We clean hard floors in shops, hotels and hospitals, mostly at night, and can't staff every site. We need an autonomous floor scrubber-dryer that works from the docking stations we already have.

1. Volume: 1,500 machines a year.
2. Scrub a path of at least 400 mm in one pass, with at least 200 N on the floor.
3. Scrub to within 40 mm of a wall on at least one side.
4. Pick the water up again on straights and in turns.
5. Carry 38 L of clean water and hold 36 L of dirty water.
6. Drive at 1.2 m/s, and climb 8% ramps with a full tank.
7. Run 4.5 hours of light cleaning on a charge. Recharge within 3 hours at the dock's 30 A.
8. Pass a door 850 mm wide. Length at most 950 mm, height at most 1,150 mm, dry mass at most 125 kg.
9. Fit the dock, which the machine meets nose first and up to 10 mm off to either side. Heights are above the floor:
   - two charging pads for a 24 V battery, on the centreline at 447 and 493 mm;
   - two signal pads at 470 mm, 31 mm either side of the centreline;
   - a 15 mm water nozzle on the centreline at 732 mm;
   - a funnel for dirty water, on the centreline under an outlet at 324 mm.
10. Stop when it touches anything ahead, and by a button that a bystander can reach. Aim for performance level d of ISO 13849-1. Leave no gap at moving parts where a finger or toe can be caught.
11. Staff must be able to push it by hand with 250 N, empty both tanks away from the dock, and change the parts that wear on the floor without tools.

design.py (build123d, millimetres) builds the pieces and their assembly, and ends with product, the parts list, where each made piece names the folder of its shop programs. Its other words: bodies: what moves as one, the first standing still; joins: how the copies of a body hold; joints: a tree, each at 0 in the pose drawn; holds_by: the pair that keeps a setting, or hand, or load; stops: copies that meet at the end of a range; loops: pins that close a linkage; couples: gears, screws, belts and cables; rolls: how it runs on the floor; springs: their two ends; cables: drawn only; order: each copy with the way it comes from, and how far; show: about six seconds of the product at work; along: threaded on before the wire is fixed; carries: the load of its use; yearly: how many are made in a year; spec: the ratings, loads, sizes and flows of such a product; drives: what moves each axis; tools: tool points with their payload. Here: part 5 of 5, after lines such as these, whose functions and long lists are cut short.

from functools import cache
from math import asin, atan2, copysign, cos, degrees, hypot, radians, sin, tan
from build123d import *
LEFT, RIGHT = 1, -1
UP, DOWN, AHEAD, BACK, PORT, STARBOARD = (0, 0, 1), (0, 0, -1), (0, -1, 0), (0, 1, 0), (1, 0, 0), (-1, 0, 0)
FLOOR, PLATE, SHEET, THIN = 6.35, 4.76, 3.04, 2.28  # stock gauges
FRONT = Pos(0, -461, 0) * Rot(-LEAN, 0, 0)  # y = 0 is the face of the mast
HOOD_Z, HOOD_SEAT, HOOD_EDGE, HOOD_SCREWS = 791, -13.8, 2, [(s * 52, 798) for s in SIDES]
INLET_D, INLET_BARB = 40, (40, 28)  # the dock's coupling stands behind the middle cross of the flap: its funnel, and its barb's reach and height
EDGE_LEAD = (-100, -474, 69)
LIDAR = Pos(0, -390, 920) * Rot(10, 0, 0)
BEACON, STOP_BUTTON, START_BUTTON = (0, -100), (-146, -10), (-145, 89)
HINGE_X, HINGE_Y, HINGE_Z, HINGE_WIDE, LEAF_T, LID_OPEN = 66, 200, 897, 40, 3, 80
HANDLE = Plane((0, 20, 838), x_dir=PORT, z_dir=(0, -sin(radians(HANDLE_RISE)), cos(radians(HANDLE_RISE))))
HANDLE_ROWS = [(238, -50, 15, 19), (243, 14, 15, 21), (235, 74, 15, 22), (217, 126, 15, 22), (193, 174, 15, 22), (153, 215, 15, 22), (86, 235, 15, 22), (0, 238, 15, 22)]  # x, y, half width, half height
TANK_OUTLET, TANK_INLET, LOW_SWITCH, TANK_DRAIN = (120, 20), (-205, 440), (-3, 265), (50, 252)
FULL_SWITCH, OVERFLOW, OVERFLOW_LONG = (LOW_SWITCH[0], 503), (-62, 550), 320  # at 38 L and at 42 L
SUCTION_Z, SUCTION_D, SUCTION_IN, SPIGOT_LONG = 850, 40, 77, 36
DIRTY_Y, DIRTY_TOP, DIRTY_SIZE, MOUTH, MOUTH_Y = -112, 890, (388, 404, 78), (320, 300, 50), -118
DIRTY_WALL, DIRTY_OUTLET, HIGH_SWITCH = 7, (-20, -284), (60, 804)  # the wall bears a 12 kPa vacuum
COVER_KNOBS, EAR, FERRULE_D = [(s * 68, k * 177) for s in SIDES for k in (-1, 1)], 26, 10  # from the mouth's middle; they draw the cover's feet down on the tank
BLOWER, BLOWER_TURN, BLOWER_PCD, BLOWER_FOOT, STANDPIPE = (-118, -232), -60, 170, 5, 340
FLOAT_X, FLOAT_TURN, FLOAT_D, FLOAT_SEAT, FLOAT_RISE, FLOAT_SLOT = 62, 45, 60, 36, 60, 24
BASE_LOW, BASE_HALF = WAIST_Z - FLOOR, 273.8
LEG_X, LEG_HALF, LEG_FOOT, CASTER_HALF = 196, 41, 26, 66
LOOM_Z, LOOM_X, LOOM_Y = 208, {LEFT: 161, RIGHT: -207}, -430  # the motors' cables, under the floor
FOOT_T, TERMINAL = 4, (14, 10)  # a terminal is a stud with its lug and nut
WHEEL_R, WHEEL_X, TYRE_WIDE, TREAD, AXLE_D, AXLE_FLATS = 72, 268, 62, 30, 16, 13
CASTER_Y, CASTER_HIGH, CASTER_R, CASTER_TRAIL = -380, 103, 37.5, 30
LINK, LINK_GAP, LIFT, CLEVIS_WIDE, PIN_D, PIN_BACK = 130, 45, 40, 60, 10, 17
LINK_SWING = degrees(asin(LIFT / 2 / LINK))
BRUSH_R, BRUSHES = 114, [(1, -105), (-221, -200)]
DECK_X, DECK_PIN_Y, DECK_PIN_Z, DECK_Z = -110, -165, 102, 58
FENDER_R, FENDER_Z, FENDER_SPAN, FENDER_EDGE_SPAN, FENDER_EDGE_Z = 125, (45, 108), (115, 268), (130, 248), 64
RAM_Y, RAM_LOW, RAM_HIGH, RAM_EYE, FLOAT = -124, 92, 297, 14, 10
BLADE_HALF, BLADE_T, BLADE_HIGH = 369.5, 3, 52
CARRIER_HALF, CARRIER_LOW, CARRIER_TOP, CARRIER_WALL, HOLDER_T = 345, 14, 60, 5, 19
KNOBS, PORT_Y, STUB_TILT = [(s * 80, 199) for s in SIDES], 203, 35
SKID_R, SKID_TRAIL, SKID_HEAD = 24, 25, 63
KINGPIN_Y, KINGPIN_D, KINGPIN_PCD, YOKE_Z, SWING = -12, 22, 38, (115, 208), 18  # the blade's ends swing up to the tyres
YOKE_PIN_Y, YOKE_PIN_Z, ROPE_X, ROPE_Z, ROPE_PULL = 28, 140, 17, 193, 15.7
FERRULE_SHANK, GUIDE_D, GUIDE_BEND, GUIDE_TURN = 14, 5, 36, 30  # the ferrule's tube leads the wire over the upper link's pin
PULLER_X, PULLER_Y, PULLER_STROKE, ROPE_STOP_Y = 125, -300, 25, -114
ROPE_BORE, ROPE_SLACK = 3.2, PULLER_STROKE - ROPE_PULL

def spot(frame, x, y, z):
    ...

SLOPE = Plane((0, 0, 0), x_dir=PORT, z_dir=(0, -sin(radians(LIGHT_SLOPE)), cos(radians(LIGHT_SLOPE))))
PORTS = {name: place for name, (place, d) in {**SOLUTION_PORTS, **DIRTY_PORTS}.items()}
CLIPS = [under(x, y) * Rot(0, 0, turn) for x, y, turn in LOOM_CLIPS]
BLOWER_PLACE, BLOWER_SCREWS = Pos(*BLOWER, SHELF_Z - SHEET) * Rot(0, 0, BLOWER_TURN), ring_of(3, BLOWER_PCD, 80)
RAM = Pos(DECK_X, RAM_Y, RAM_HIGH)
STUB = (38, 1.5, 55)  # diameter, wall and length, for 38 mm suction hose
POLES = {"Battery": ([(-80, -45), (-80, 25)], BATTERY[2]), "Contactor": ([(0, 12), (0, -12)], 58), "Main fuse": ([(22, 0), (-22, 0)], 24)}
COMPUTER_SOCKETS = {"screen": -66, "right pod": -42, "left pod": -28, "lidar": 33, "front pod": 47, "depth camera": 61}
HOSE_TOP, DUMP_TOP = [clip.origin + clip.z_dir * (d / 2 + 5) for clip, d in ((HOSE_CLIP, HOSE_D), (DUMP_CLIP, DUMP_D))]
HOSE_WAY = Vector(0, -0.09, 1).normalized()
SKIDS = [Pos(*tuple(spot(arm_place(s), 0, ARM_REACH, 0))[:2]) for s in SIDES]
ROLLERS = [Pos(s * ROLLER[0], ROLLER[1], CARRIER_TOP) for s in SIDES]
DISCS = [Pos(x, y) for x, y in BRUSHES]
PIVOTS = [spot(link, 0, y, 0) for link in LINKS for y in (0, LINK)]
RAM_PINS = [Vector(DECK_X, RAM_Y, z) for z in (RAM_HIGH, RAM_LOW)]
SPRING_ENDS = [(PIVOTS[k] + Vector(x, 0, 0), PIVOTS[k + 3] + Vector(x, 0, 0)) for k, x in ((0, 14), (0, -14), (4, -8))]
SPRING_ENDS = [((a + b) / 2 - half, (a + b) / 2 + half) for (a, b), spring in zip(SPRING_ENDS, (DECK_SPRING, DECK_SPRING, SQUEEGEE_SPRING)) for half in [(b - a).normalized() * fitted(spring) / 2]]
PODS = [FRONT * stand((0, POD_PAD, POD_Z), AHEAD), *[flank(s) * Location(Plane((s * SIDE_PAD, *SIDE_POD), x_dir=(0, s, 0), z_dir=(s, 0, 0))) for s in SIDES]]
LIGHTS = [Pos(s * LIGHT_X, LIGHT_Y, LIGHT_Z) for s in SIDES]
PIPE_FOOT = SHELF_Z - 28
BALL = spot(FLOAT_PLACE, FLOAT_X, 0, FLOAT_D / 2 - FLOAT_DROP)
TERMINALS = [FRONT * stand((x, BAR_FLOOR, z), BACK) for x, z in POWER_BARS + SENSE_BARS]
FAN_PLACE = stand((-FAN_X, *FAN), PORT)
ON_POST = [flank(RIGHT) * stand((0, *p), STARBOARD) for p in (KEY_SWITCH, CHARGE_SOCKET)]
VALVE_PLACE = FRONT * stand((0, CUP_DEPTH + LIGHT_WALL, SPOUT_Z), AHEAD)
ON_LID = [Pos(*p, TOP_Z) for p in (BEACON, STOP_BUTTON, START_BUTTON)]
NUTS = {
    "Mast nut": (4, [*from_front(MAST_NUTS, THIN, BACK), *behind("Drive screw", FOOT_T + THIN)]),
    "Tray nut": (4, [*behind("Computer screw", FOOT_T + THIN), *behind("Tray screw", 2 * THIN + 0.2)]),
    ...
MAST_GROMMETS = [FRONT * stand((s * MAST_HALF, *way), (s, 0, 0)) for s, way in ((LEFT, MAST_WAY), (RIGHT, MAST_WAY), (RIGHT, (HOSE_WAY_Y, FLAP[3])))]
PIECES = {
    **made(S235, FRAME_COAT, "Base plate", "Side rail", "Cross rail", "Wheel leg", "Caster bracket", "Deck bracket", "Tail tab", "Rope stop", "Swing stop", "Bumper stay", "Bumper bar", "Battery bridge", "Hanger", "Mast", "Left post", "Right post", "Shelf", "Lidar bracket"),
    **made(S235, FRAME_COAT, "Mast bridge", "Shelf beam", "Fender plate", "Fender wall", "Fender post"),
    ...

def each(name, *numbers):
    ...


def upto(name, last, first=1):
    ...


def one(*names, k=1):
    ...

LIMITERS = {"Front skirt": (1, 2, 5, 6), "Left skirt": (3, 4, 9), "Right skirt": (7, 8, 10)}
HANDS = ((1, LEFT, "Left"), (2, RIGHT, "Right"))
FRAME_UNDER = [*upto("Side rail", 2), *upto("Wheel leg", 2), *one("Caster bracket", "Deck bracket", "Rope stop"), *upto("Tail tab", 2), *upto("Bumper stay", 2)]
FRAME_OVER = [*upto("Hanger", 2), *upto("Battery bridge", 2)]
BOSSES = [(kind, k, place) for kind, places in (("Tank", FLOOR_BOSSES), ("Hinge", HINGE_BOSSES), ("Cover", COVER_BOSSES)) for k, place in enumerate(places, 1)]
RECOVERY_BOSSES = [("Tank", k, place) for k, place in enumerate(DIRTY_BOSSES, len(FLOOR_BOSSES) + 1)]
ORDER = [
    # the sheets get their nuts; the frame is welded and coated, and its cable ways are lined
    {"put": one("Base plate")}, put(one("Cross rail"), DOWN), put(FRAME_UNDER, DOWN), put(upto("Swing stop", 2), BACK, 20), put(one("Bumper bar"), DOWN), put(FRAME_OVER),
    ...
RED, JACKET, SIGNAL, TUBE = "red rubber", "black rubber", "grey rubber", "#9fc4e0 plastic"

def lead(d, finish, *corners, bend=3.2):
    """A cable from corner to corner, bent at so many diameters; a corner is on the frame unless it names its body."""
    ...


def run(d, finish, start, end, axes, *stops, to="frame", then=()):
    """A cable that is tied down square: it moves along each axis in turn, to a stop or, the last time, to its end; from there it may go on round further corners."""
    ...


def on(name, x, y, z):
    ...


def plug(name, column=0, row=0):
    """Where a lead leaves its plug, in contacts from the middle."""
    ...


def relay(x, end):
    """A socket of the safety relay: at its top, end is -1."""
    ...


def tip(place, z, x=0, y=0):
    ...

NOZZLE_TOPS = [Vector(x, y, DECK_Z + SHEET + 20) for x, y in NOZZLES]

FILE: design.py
STUB_PLACE = Pos(0, PORT_Y + 2, CARRIER_TOP + SHEET) * Rot(-STUB_TILT, 0, 0)
WATER_Z, AXLE_END = BASE_LOW - 18, LEG_X + PLATE - 28


def clipped(clip):
    """The corners before and after a clip, which takes the pull off a plug."""
    return [tip(clip, BASE_LOW - LOOM_Z, 0, y) for y in (-35, 27)]


def over_the_hinge(k):
    """Three cables lie side by side along the tank's right rim, and loop up into the lid one over the other."""
    beside = [(-x - 6 * k, y, z) for x, y, z in ((168, -325, 848), (220, -250, 862), (226, -90, 864), (218, 10, 872))]
    stacked = [(-179 - 5 * k, 90 + 5 * k, 882 + k), (-132 - 4 * k, 122 + 4 * k, 886 + 6 * k), (-126, 160, 892 + 6 * k)]
    return [*beside, *stacked, *[("lid", (-x, y, 900 + 6 * k)) for x, y in ((96, 164), (94, 104))]]


def socket(name):
    return on("Computer", COMPUTER_SOCKETS[name], 56, 12)


def pole(name, k):
    spots, z = POLES[name]
    return on(name, *spots[k], z + TERMINAL[1])


# Each hose goes on over its barb, under a clamp, and is drawn to the barb's tip only
HOSES = [
    lead(44, JACKET, ("squeegee", tip(STUB_PLACE, STUB[2])), ("squeegee", tip(STUB_PLACE, 195)), (56, 272, 600), tip(PORTS["suction"], SPIGOT_LONG + 140), tip(PORTS["suction"], SPIGOT_LONG), bend=3),
    lead(24, JACKET, on("Refill elbow", -INLET_BARB[0], 0, INLET_BARB[1]), on("Refill elbow", -152, 0, INLET_BARB[1]), (-232, -255, 570), (-228, -226, 465), (TANK_INLET[0], -160, TANK_INLET[1]), tip(PORTS["inlet"], 22)),
    lead(30, JACKET, tip(PORTS["dock"], 26), (*DIRTY_OUTLET, 493), (-10, -325, 425), tip(VALVE_PLACE, -72, 0, 40)),
    run(10, TUBE, on("Pump", 10, -50, 18), on("Solenoid valve", -27, 0, 18), "yx"),
    lead(10, TUBE, on("Solenoid valve", -10, 30, 18), (-24, -236, WATER_Z), ("deck", NOZZLE_TOPS[0] + Vector(0, 0, 30)), ("deck", NOZZLE_TOPS[0])),
    lead(10, TUBE, on("Solenoid valve", 10, 30, 18), (-44, -228, WATER_Z), (-164, -228, WATER_Z), ("deck", NOZZLE_TOPS[1] + Vector(0, 0, 30)), ("deck", NOZZLE_TOPS[1])),
]
WHEEL_PLUGS = [on("Wheel drive", x, -70, 15) for x in (14, -14)]
WHEEL_LEADS = [
    lead(7, JACKET, WHEEL_PLUGS[0], (121, -386, LOOM_Z), (LOOM_X[LEFT], -340, LOOM_Z), (LOOM_X[LEFT], -92, LOOM_Z), (140, -65, WHEEL_R), (140, 0, WHEEL_R), (AXLE_END, 0, WHEEL_R)),
    lead(
        7, JACKET, WHEEL_PLUGS[1], (121, -414, LOOM_Z), (84, LOOM_Y, LOOM_Z), (-135, LOOM_Y, LOOM_Z), (LOOM_X[RIGHT], -365, LOOM_Z),
        (LOOM_X[RIGHT], -100, LOOM_Z), (-140, -60, WHEEL_R), (-140, 0, WHEEL_R), (-AXLE_END, 0, WHEEL_R),
    ),
]
MOVING_LEADS = [
    # A Bowden cable lifts the squeegee. Its sheath runs from the adjuster to the ferrule, and its wire ends in a nipple and an eye; all is drawn as one cord
    lead(
        3, JACKET, ("squeegee rod", on("Squeegee actuator", 0, 158, BASE_LOW - ROPE_Z)), (PULLER_X, -52, ROPE_Z), ("yoke", (ROPE_X, -40, ROPE_Z)),
        ("yoke", (ROPE_X, YOKE_PIN_Y + GUIDE_BEND * tan(radians(GUIDE_TURN) / 2), ROPE_Z)), ("lower squeegee link", PIVOTS[5] + Vector(ROPE_X, -4.5, 2.5)), bend=GUIDE_BEND / 3,
    ),
    lead(7, JACKET, on("Brush drive", 14, 70, 15), *clipped(CLIPS[-2]), (-56, -314, 150), (-45, -250, 140), ("deck", (-34, -166, 130)), ("deck", (-21, -144, 130))),
    lead(7, JACKET, on("Brush drive", -14, 70, 15), *clipped(CLIPS[-1]), (-218, -348, 165), ("deck", (-204, -275, 135)), ("deck", (-210, -243.6, 135))),
    lead(5, JACKET, socket("screen"), (-66, -348, 830), *over_the_hinge(0), ("lid", (-94, 70, 900)), ("lid", (-94, 70, 918))),
    lead(5, SIGNAL, relay(-21, -1), relay(-21, -3), *over_the_hinge(2), ("lid", (-112, 60, 912)), ("lid", (-112, STOP_BUTTON[1], 912)), ("lid", tip(ON_LID[1], -32, 9.5))),
    run(
        5, SIGNAL, plug("top", -2), (-75, -381, 825), "yxzxyz", -414, 93, 765,
        then=[*over_the_hinge(1), ("lid", (-110, START_BUTTON[1], 906)), ("lid", tip(ON_LID[2], -24, 8))],
    ),
    run(
        3, SIGNAL, relay(-10, 1), (-131, -398, 190), "zxzyxyz", 564, -165, 240, -378,
        then=[(-190, -372, 170), (-228, -346, 156), (-240, -335, FENDER_EDGE_Z), tip(DISCS[1] * Rot(0, 0, FENDER_EDGE_SPAN[1]), FENDER_EDGE_Z, FENDER_R + PLATE + 3)],
    ),
    lead(5, SIGNAL, ("lid", tip(ON_LID[2], -24, 0, -8)), *[("lid", p) for p in ((-145, 60, 914), (-126, 30, 914), (-126, -70, 914), (-100, BEACON[1], 920), tip(ON_LID[0], -18, -9.5))]),
]

SUPPLY = [
    run(8, RED, pole("Battery", 0), pole("Main fuse", 0), "zyxz", 534),
    lead(8, RED, pole("Main fuse", 1), on("Main fuse", -22, 0, 104), on("Contactor", 0, -12, 104), pole("Contactor", 1)),
    run(8, RED, pole("Contactor", 0), on("Fuse block", -24, 36, 40), "zyxyz", 336, -156),
    run(8, JACKET, pole("Battery", 1), on("Fuse block", 24, 36, 40), "zyxzyz", 534, -108, 393),
    lead(6, RED, on("Main fuse", -16, 20, 16), on("Main fuse", -16, 40, 16), on("Main fuse", -16, 40, 60), on("Fuse block", 0, 36, 60), on("Fuse block", 0, 36, 40)),
    run(6, RED, tip(TERMINALS[0], 9, 9), on("Battery", 30, 20, 267), "yzxyz", -381, 534),
    run(6, JACKET, tip(TERMINALS[1], 9, 9), on("Battery", 18, 36, 267), "yxzxyz", -387, 93, 528),
    lead(8, JACKET, tip(ON_POST[1], -24, 0, 9.5), (-242, -124, 526), (125, -124, 526), on("Battery", 44, 44, 293), on("Battery", 44, 44, 267)),
    run(5, JACKET, plug("supply"), on("Fuse block", 0, -36, 40), "yzyxzyz", -378, 375, -330, 288),
    run(7, JACKET, on("Fuse block", -28, -36, 40), on("Brush drive", 20, -70, 15), "zxyzxz", 306, -173, 417),
    run(7, JACKET, on("Fuse block", -14, -36, 40), tip(BLOWER_PLACE, -150, 4, 5), "zyz", 300),
    run(5, JACKET, on("Fuse block", 14, -36, 40), on("Converter", -18, 43, 11), "zyxzxz", 291, -129, 402),
    run(7, JACKET, on("Fuse block", 28, -36, 40), on("Wheel drive", 20, 70, 15), "zyxyzxyz", 297, -342, 9, -294, 417),
    run(3.5, JACKET, on("Converter", -18, -43, 11), on("Computer", 40, -56, 20), "zxyzxz", 525, 9, 555),
]
STOP_CIRCUIT = [
    run(4, SIGNAL, plug("safety"), relay(-10, -1), "yzxzxz", 528, -159, 684),
    run(3, SIGNAL, relay(-21, 1), EDGE_LEAD, "zxzxzxzy", 399, -147, 240, -126, 213),
    run(4, JACKET, relay(21, 1), on("Contactor", 23, 0, 40), "zyxzyx", 414, -342, -150),
    run(4, SIGNAL, relay(10, 1), on("Brush drive", 29.5, -70, 22), "zxyxyz", 519, -156, -411),
    run(4, SIGNAL, on("Wheel drive", 29.5, 70, 22), relay(10, -1), "zyxyz", 687, -336),
    run(3, SIGNAL, tip(ON_POST[0], -32, -4), relay(21, -1), "xzyxzyz", -204, 702, -324, 681),
    run(3, SIGNAL, tip(ON_POST[0], -32, 4), on("Battery", 80, -65, 269), "xzxyxyz", -219, 534, -66, -171),
]
LOADS = [
    run(4, JACKET, plug("floor", -1.5, 0.5), tip(RAM, -30, -52), "yxzyxyx", -378, -96, -343, -195, to="deck actuator"),
    run(4, JACKET, plug("floor", -0.5, -0.5), on("Squeegee actuator", 35, -18, 25), "yxzxzyxy", -378, 90, 246, 30, -336),
    run(4, JACKET, plug("floor", 0.5, 0.5), on("Pump", 0, 37, 25), "yxzxzyxy", -374, 96, 240, 12, -159),
    run(4, JACKET, plug("floor", 1.5, -0.5), on("Solenoid valve", 0, -14, 42), "yzxzy", -372, 351),
    run(3, JACKET, plug("bay", -1), tip(FAN_PLACE, 20, -40, -20), "yzyxy", -372, -348),
    run(3, JACKET, plug("bay"), tip(VALVE_PLACE, -20, 68), "yzyxzyx", -375, 378, -354, 78),
    run(3, JACKET, plug("top", 2.5, 0.5), tip(LIGHTS[0] * Location(SLOPE), -4.6, 0, -15), "yxzxyxz", -369, 81, 804, 102),
    run(3, JACKET, plug("top", -0.5), tip(LIGHTS[1] * Location(SLOPE), -4.6, 0, -15), "yzyxzyz", -393, 696, -414, 774),
]
SIGNALS = [
    run(3, SIGNAL, plug("bay", -2), tip(BLOWER_PLACE, -150, -20, -10), "yzyxz", -372, 381),
    run(4, SIGNAL, plug("bay", 1, 0.5), tip(PORTS["low"], 12), "yzxy", -378),
    run(4, SIGNAL, plug("bay", 2, -0.5), (-26, -300, 372), "yzy", -374, then=[(FULL_SWITCH[0], -262, 372), tip(PORTS["full"], 177), tip(PORTS["full"], 12)]),
    run(4, SIGNAL, plug("top", 1.5), tip(PORTS["high"], 12), "yxzxy", -393, 86),
    run(2, SIGNAL, plug("top", 0.5, -0.5), tip(TERMINALS[2], 9, 9), "yzyxy", -366, -381),
    run(2, SIGNAL, plug("top", 0.5, 0.5), tip(TERMINALS[3], 9, 9), "yzxy", -375),
    run(3, SIGNAL, plug("computer"), on("Computer", -20, -56, 20), "yzyxz", -387, 519),
    run(3, SIGNAL, plug("bus"), on("Brush drive", -12, -70, 15), "yzxz", 531),
    run(3, SIGNAL, on("Brush drive", -26, -70, 15), on("Wheel drive", -26, 70, 15), "zxyxyxz", 402, -144, -345, 144),
    run(3, SIGNAL, on("Wheel drive", -12, 70, 15), on("Battery", -30, -20, 265), "zyxz", 510),
    run(5, SIGNAL, socket("lidar"), tip(LIDAR, 0), "zyxz", 765),
    run(3, SIGNAL, socket("front pod"), tip(PODS[0], 4, 0, 2), "zyzyxy", 696, -378, -420),
    run(3, SIGNAL, socket("depth camera"), tip(FRONT, HOOD_Z + 2, 0, -21), "zyzyxy", 696, -378, -426),
    run(3, SIGNAL, socket("left pod"), tip(PODS[1], 4, 0, 2), "zyxyzx", 696, -324, 204),
    run(3, SIGNAL, socket("right pod"), tip(PODS[2], 4, 0, 2), "zyzxyx", 696, -324, -204),
]
FEED = [
    run(10, TUBE, tip(PORTS["outlet"], 26), on("Filter", 0, 40, 34), "zyzxy", 120, -102),
    run(10, TUBE, on("Filter", 0, -40, 34), on("Pump", -10, -50, 34), "yxy", -330),
]


def hinge(name, on, moves, at, axis, **more):
    return {"name": name, "type": "hinge", "on": on, "moves": moves, "at": list(at), "axis": list(axis), **more}


def pivots(*numbers):
    return [*each("Link pin", *numbers), *each("Link clip", *numbers)]


def joined(how, host, *names):
    return [[name, host, how] for name in names]


WHEEL_SPEED = degrees(1200 / WHEEL_R)  # 1.2 m/s
SUCTION_MOUTH = list(tip(PORTS["suction"], SPIGOT_LONG - 4))
LINK_NAMES = ("lower deck link", "upper deck link", "lower squeegee link", "upper squeegee link")

product = {
    "name": "Autonomous floor scrubber",
    "yearly": 1500,
    "pieces": PIECES,
    "bodies": {
        "frame": one("Base plate"),
        **{f"{hand.lower()} wheel": one("Hub rotor", "Tyre", k=k) for k, s, hand in HANDS},
        "caster fork": one("Caster fork"),
        "caster wheel": one("Caster wheel"),
        "deck actuator": one("Deck actuator"),
        "deck rod": one("Deck rod"),
        **{name: [*each("Link", k), *upto("Link bush", 4 * k, 4 * k - 3), *pivots(6)[:2 * (k == 3)]] for k, name in enumerate(LINK_NAMES, 1)},
        "deck": [
            *one("Deck plate", "Deck tower", "Brush guard", "Wiper"), *upto("Deck lug", 2), *upto("Brush motor", 2), *upto("Nozzle", 2), *each("Motor screw"),
            *each("Guard screw"), *upto("Guard washer", 4), *upto("Guard nut", 4), *pivots(2, 4), *one("Actuator pin", "Actuator clip", k=2),
        ],
        **{f"{hand.lower()} brush": [*one("Brush shaft", "Key", "Brush hub", "Hub washer", "Hub screw", "Brush", "Brush ring", k=k), *upto("Magnet", 3 * k, 3 * k - 2)] for k, s, hand in HANDS},
        "yoke": [*one("Yoke", "Rope ferrule", "Ferrule nut"), *upto("Yoke bush", 2), *pivots(5, 7)],
        "squeegee rod": one("Squeegee rod"),
        "squeegee": [
            *one("Squeegee mount", "Squeegee tower", "Hose stub", "Squeegee carrier", "Blade holder", "Front blade", "Rear blade"), *upto("Peg", 8), *upto("Arm nut", 4), *upto("Lock knob", 4), *each("Arm bolt"), *pivots(8),
            *[copy for k in (1, 2) for copy in one("Caster arm", "Skid stem", "Release knob", "Knob bolt", "Holder bolt", "Knob washer", "Roller post", "Roller stud", "Roller washer", "Roller knob", k=k)],
            *[copy for k in (1, 2) for copy in one("Release spacer", "Release washer", "Disc springs", k=k)],
        ],
        **{f"{hand.lower()} {part.lower()}": each(part, k) for k, s, hand in HANDS for part in ("End roller", "Skid fork", "Skid wheel")},
        "float": one("Float ball"),
        "lid": [
            *one("Lid", "Lid keeper", "Grip plate", "Screen", "Beacon base", "Beacon lens", "Stop switch", "Stop head", "Start button", "Button nut"), *each("Screen screw"), *each("Lid screw"),
            *[copy for k in (1, 2) for copy in one("Panel nut", "Hinge arm", "Grip stud", "Grip washer", "Grip nut", k=k)],
        ],
    },
    "joins": [
        *joined("weld", "Base plate-1", *one("Cross rail", "Mast", "Left post", "Right post"), *FRAME_UNDER, *FRAME_OVER),
        *[[f"Swing stop-{k}", f"Wheel leg-{k}", "weld"] for k in (1, 2)],
        *joined("weld", "Cross rail-1", *upto("Side rail", 2), *upto("Wheel leg", 2)),
        *joined("weld", "Bumper bar-1", *upto("Bumper stay", 2), *upto("Side rail", 2)),
        *joined("weld", "Grip plate-1", *upto("Grip stud", 2)),  # by capacitor discharge, which leaves the face unmarked
        *joined("weld", "Deck plate-1", "Deck tower-1", *upto("Deck lug", 2)),
        *joined("weld", "Squeegee mount-1", "Squeegee tower-1", "Hose stub-1"),
        *joined("weld", "Fender plate-1", "Fender wall-1", *upto("Fender post", 2)), ["Mast bridge-1", "Mast-1", "weld"], ["Shelf beam-1", "Shelf-1", "weld"],
        *[join for name, numbers in LIMITERS.items() for join in joined("press", f"{name}-1", *each("Skirt limiter", *numbers))],
        *[join for k, name in enumerate(POLES, 1) for join in joined("press", f"{name}-1", *each("Terminal boot", 2 * k - 1, 2 * k))],
        *joined("press", "Base plate-1", "Floor trim-1", *upto("Side trim", 2)),
        *joined("press", "Mast-1", *upto("Mast nut", len(NUTS["Mast nut"][1])), *upto("Mast grommet", len(MAST_GROMMETS))),
        *[join for k, s, hand in HANDS for join in joined("press", f"{hand} post-1", *upto("Skirt standoff", 4 * k, 4 * k - 3), *upto("Post nut", 3 * k, 3 * k - 2), *upto("Shelf nut", 2 * k, 2 * k - 1))],
        *joined("press", "Board tray-1", *upto("Board standoff", 4), *upto("Tray nut", len(NUTS["Tray nut"][1])), *upto("Lip nut", 2), "Tray trim-1"),
        *joined("press", "Shelf-1", *upto("Blower stud", 3)),
        *[join for k in (1, 2, 3, 4) for join in joined("press", f"Link-{k}", *upto("Link bush", 4 * k, 4 * k - 3))],
        *joined("press", "Yoke-1", *upto("Yoke bush", 2)),
        *joined("press", "Deck plate-1", *upto("Nozzle", 2)),
        *joined("press", "Blade holder-1", *upto("Peg", 8)),
        *joined("press", "Solution tank-1", *upto("Switch seal", 2), "Filler cap-1"),
        ["Switch seal-3", "Recovery tank-1", "press"],
        # barbs, elbows, bosses and the standpipe are spun in
        *joined("weld", "Solution tank-1", *one("Outlet barb", "Inlet barb"), *upto("Drain elbow", 2), *[f"{kind} boss-{k}" for kind, k, place in BOSSES]),
        *joined("weld", "Recovery tank-1", *one("Drain barb", "Dump barb", "Suction pipe", "Standpipe"), *[f"{kind} boss-{k}" for kind, k, place in RECOVERY_BOSSES]),
        *[[f"Level switch-{k}", f"Switch seal-{k}", "press"] for k in (1, 2, 3)],
        *joined("press", "Standpipe-1", "Blower gasket-1", "Float cage-1"), ["Cage clamp-1", "Float cage-1", "clamp"], ["Float screen-1", "Float cage-1", "press"], ["Debris bag-1", "Suction pipe-1", "press"],
        ["Dump hose-1", "Dump barb-1", "press"], ["Dump clamp-1", "Dump hose-1", "clamp"], ["Dump cap-1", "Dump hose-1", "press"], ["Dump hose-1", "Dump clip-1", "clamp"],
        *joined("press", "Blower-1", "Foam collar-1", "Exhaust hose-1", "Blower gasket-1"), ["Exhaust clamp-1", "Exhaust hose-1", "clamp"],
        ["Drain hose-1", "Drain elbow-1", "press"], ["Drain clamp-1", "Drain hose-1", "clamp"], ["Hose cap-1", "Drain hose-1", "press"], ["Drain hose-1", "Hose clip-1", "clamp"],
        ["Overflow hose-1", "Drain elbow-2", "press"], ["Drain clamp-2", "Overflow hose-1", "clamp"], ["Cover gasket-1", "Tank cover-1", "glue"], *joined("press", "Tank cover-1", *upto("Cover knob", len(COVER_KNOBS))),
        *[[f"Magnet-{k}", f"Brush hub-{(k + 2) // 3}", "glue"] for k in range(1, 7)],
        *[[f"Brush ring-{k}", f"Magnet-{3 * k}", "magnet"] for k in (1, 2)],
        *[[f"Camera-{k}", f"Pod-{k}", "glue"] for k in (1, 2, 3)],
        *[join for k in (1, 2) for join in ([f"Light strip-{k}", "Hood-1", "glue"], [f"LED strip-{k}", f"Light strip-{k}", "glue"])],
        ["Depth camera-1", "Camera hood-1", "glue"], ["Safety edge-1", "Front skirt-1", "glue"], ["Deck edge-1", "Fender wall-1", "glue"],
        ["Lid keeper-1", "Lid-1", "glue"], ["Wiper-1", "Brush guard-1", "clamp"],
    ],
    "joints": [
        *[hinge(f"{hand.lower()} wheel", "frame", f"{hand.lower()} wheel", (s * WHEEL_X, 0, WHEEL_R), PORT) for k, s, hand in HANDS],
        hinge("caster swivel", "frame", "caster fork", (0, CASTER_Y, CASTER_HIGH), UP),
        hinge("caster wheel", "caster fork", "caster wheel", (0, CASTER_Y + CASTER_TRAIL, CASTER_R), PORT),
        hinge("actuator eye", "frame", "deck actuator", RAM_PINS[0], PORT),
        {"name": "deck lift", "type": "slide", "on": "deck actuator", "moves": "deck rod", "at": list(RAM_PINS[1]), "axis": list(UP), "range": [-FLOAT, LIFT]},
        hinge("lower deck link", "frame", "lower deck link", PIVOTS[0], PORT),
        hinge("upper deck link", "frame", "upper deck link", PIVOTS[2], PORT),
        hinge("deck pin", "lower deck link", "deck", PIVOTS[1], PORT),
        *[hinge(f"{hand.lower()} brush", "deck", f"{hand.lower()} brush", (*BRUSHES[k - 1], DECK_Z), (0, 0, s)) for k, s, hand in HANDS],
        hinge("squeegee swing", "frame", "yoke", (0, KINGPIN_Y, YOKE_Z[0]), UP, range=[-SWING, SWING]),
        {"name": "squeegee lift", "type": "slide", "on": "frame", "moves": "squeegee rod", "at": [PULLER_X, PULLER_Y, ROPE_Z], "axis": list(AHEAD), "range": [-ROPE_SLACK, ROPE_PULL]},
        hinge("lower squeegee link", "yoke", "lower squeegee link", PIVOTS[4], PORT),
        hinge("upper squeegee link", "yoke", "upper squeegee link", PIVOTS[6], PORT),
        hinge("squeegee pin", "lower squeegee link", "squeegee", PIVOTS[5], PORT),
        *[hinge(f"{hand.lower()} roller", "squeegee", f"{hand.lower()} end roller", ROLLERS[k - 1].position, UP) for k, s, hand in HANDS],
        *[hinge(f"{hand.lower()} skid swivel", "squeegee", f"{hand.lower()} skid fork", spot(SKIDS[k - 1], 0, 0, SKID_HEAD), UP) for k, s, hand in HANDS],
        *[hinge(f"{hand.lower()} skid wheel", f"{hand.lower()} skid fork", f"{hand.lower()} skid wheel", spot(SKIDS[k - 1], 0, SKID_TRAIL, SKID_R), PORT) for k, s, hand in HANDS],
        {"name": "float", "type": "slide", "on": "frame", "moves": "float", "at": list(BALL), "axis": list(UP), "range": [0, FLOAT_RISE], "holds_by": "load"},
        hinge("lid", "frame", "lid", (0, HINGE_Y, HINGE_Z), STARBOARD, range=[0, LID_OPEN], holds_by=one("Hinge leaf", "Hinge arm")),
    ],
    "loops": [
        {"between": ["upper deck link", "deck"], "at": list(PIVOTS[3]), "axis": list(PORT)},
        {"between": ["deck rod", "deck"], "at": list(RAM_PINS[1]), "axis": list(PORT)},  # the pin hangs the deck by the top of its slot; at work the rod runs on, to the slot's middle
        {"between": ["upper squeegee link", "squeegee"], "at": list(PIVOTS[7]), "axis": list(PORT)},
    ],
    # The adjuster is set with the rod on its inner end switch and the squeegee lifted. At work the rod runs out to the other, so that the wire is slack and the squeegee follows the floor
    "couples": [{"follows": "lower squeegee link", "drive": "squeegee lift", "ratio": 2 * LINK_SWING / ROPE_PULL, "cable": True}],
    "stops": [
        *[{"joint": "squeegee swing", "at": -s * SWING, "between": ["Squeegee carrier-1", f"Swing stop-{k}"]} for k, s, hand in HANDS],
        {"joint": "lid", "at": 0, "between": one("Lid keeper", "Lid magnet")},
    ],
    "springs": [
        {"copy": copy, "from": [a, list(start)], "to": [b, list(end)]}
        for copy, (start, end), a, b in zip([*upto("Spring", 2), "Squeegee spring-1"], SPRING_ENDS, ("frame", "frame", "yoke"), ("deck", "deck", "squeegee"))
    ],
    # Rails. 24 V, 80 A: battery, main fuse, contactor, fuse block; from there 30 A to each driver, 15 A to the blower and 5 A to the IO board's bridges.
    #   24 V, unswitched: main fuse, fuse block, then 5 A to the IO board and the safety relay, and 7.5 A to the converter. 12 V, 10 A: converter to computer, and on to lidar and screen.
    #   5 V: on the IO board, and by USB to the cameras. Charge, 29.2 V 30 A: long contact bars, or the charge socket, to the battery's charge port.
    #   That port is dead until the dock's pilot voltage comes by the short bars, or the charger's by the socket's pilot pin; neither needs the battery's own power.
    # Wheel drive: both hub motors, with their encoders and brakes in the same cable. Brush drive: both brush motors and their Hall sensors.
    # Safety relay, PL d: it watches the stop button's two contacts, in a cable of their own, and both safety edges. One channel opens the contactor, whose mirror contact it reads back,
    #   and so cuts all six drives and the blower; the other takes the torque off both drivers. A third contact feeds pump and solenoid valve. The IO board can only keep it off.
    # Key switch: OFF isolates the battery. ON runs. PUSH keeps the relay off and releases the wheels' brakes, from the battery's reserve and by two cores of the torque-off cable.
    # IO board, bridges: the two actuators. Its switches: pump, solenoid valve, dock valve, fan, lights and beacon. Its speed line: the blower.
    # IO board, inputs: the low, full and high level switches, the dock's pilot, the relay's state and the start button. At full, the computer tells the dock to shut its water off.
    # CAN: computer, IO board, brush drive, wheel drive, battery; two spare cores carry the start button's wake signal and the dock's pilot to the battery. Ethernet: lidar. USB: cameras and screen.
    # A cable of several cores, plus and minus among them, is drawn to one of its terminals, and its plugs are left out
    "cables": [*SUPPLY, *STOP_CIRCUIT, *LOADS, *SIGNALS, *WHEEL_LEADS, *MOVING_LEADS, *FEED, *HOSES],
    "rolls": {"along": list(AHEAD), "wheels": [["left wheel", "Tyre-1"], ["right wheel", "Tyre-2"], ["caster wheel", "Caster wheel-1"]]},
    "drives": [
        *[{"joint": f"{hand.lower()} wheel", "by": one("Hub stator", "Hub rotor", k=k), "rated": 9, "peak": 20, "speed": WHEEL_SPEED, "brake": True} for k, s, hand in HANDS],
        *[{"joint": f"{hand.lower()} brush", "by": one("Brush motor", "Brush shaft", k=k), "rated": 5, "peak": 12, "speed": 270 * 6} for k, s, hand in HANDS],
        {"joint": "deck lift", "by": one("Deck actuator", "Deck rod"), "rated": 750, "peak": 1000, "speed": 15, "brake": True},
        {"joint": "squeegee lift", "by": one("Squeegee actuator", "Squeegee rod"), "rated": 750, "peak": 1000, "speed": 15, "brake": True},
    ],
    "order": ORDER,
    "show": [
        {"move": {"lid": 70, "deck lift": LIFT, "squeegee lift": ROPE_PULL}, "seconds": 1.2},
        {"move": {"lid": 0, "deck lift": 0, "squeegee lift": 0}, "light": True, "seconds": 1.2},
        {"move": {"roll": 500, "left brush": 1440, "right brush": 1440, "squeegee swing": 15}, "seconds": 1.5, "steady": True},
        {"move": {"roll": 1000, "left brush": 2880, "right brush": 2880, "squeegee swing": -15}, "seconds": 1.5, "steady": True},
        {"move": {"deck lift": LIFT, "squeegee lift": ROPE_PULL, "squeegee swing": 0}, "seconds": 1},
    ],
    "tools": [{"on": "Solution tank-1", "at": [0, 56, 368], "payload_kg": 38}, {"on": "Recovery tank-1", "at": [0, DIRTY_Y, 680], "payload_kg": 36}],
    "carries": [{"on": one("Solution tank"), "newtons": 425}, {"on": one("Shelf"), "newtons": 353}],  # the solution up to its overflow, and the full recovery tank
    "spec": {
        "grams": 110000,
        "size": [2 * BLADE_HALF, None, None], "volts": 24,
        "run_hours": 4.5,
        "loads": [{"on": "Solution tank-1", "newtons": 250, "way": list(AHEAD), "at": list(HANDLE.from_local_coords((*HANDLE_ROWS[-1][:2], 0)))}, {"in": "Recovery tank-1", "bar": 0.12}],  # a push on the handle, and the blower's vacuum
        "flows": [
            {"of": "water", "bar": 0.1, "in": list(tip(PORTS["inlet"], 18)), "out": list(tip(PORTS["outlet"], 22)), "bore": 5},
            {"of": "water", "bar": 0.1, "in": SUCTION_MOUTH, "out": list(tip(PORTS["dock"], 22)), "bore": 18},
            {"of": "water", "bar": 0.1, "in": SUCTION_MOUTH, "out": list(DUMP_TOP + HOSE_WAY * 60), "bore": 30},
            {"of": "air", "bar": 0.12, "in": SUCTION_MOUTH, "out": [*BLOWER, PIPE_FOOT + 4], "open": {"float": 0}, "shut": {"float": FLOAT_RISE}, "bore": 16},
        ],
    },
}
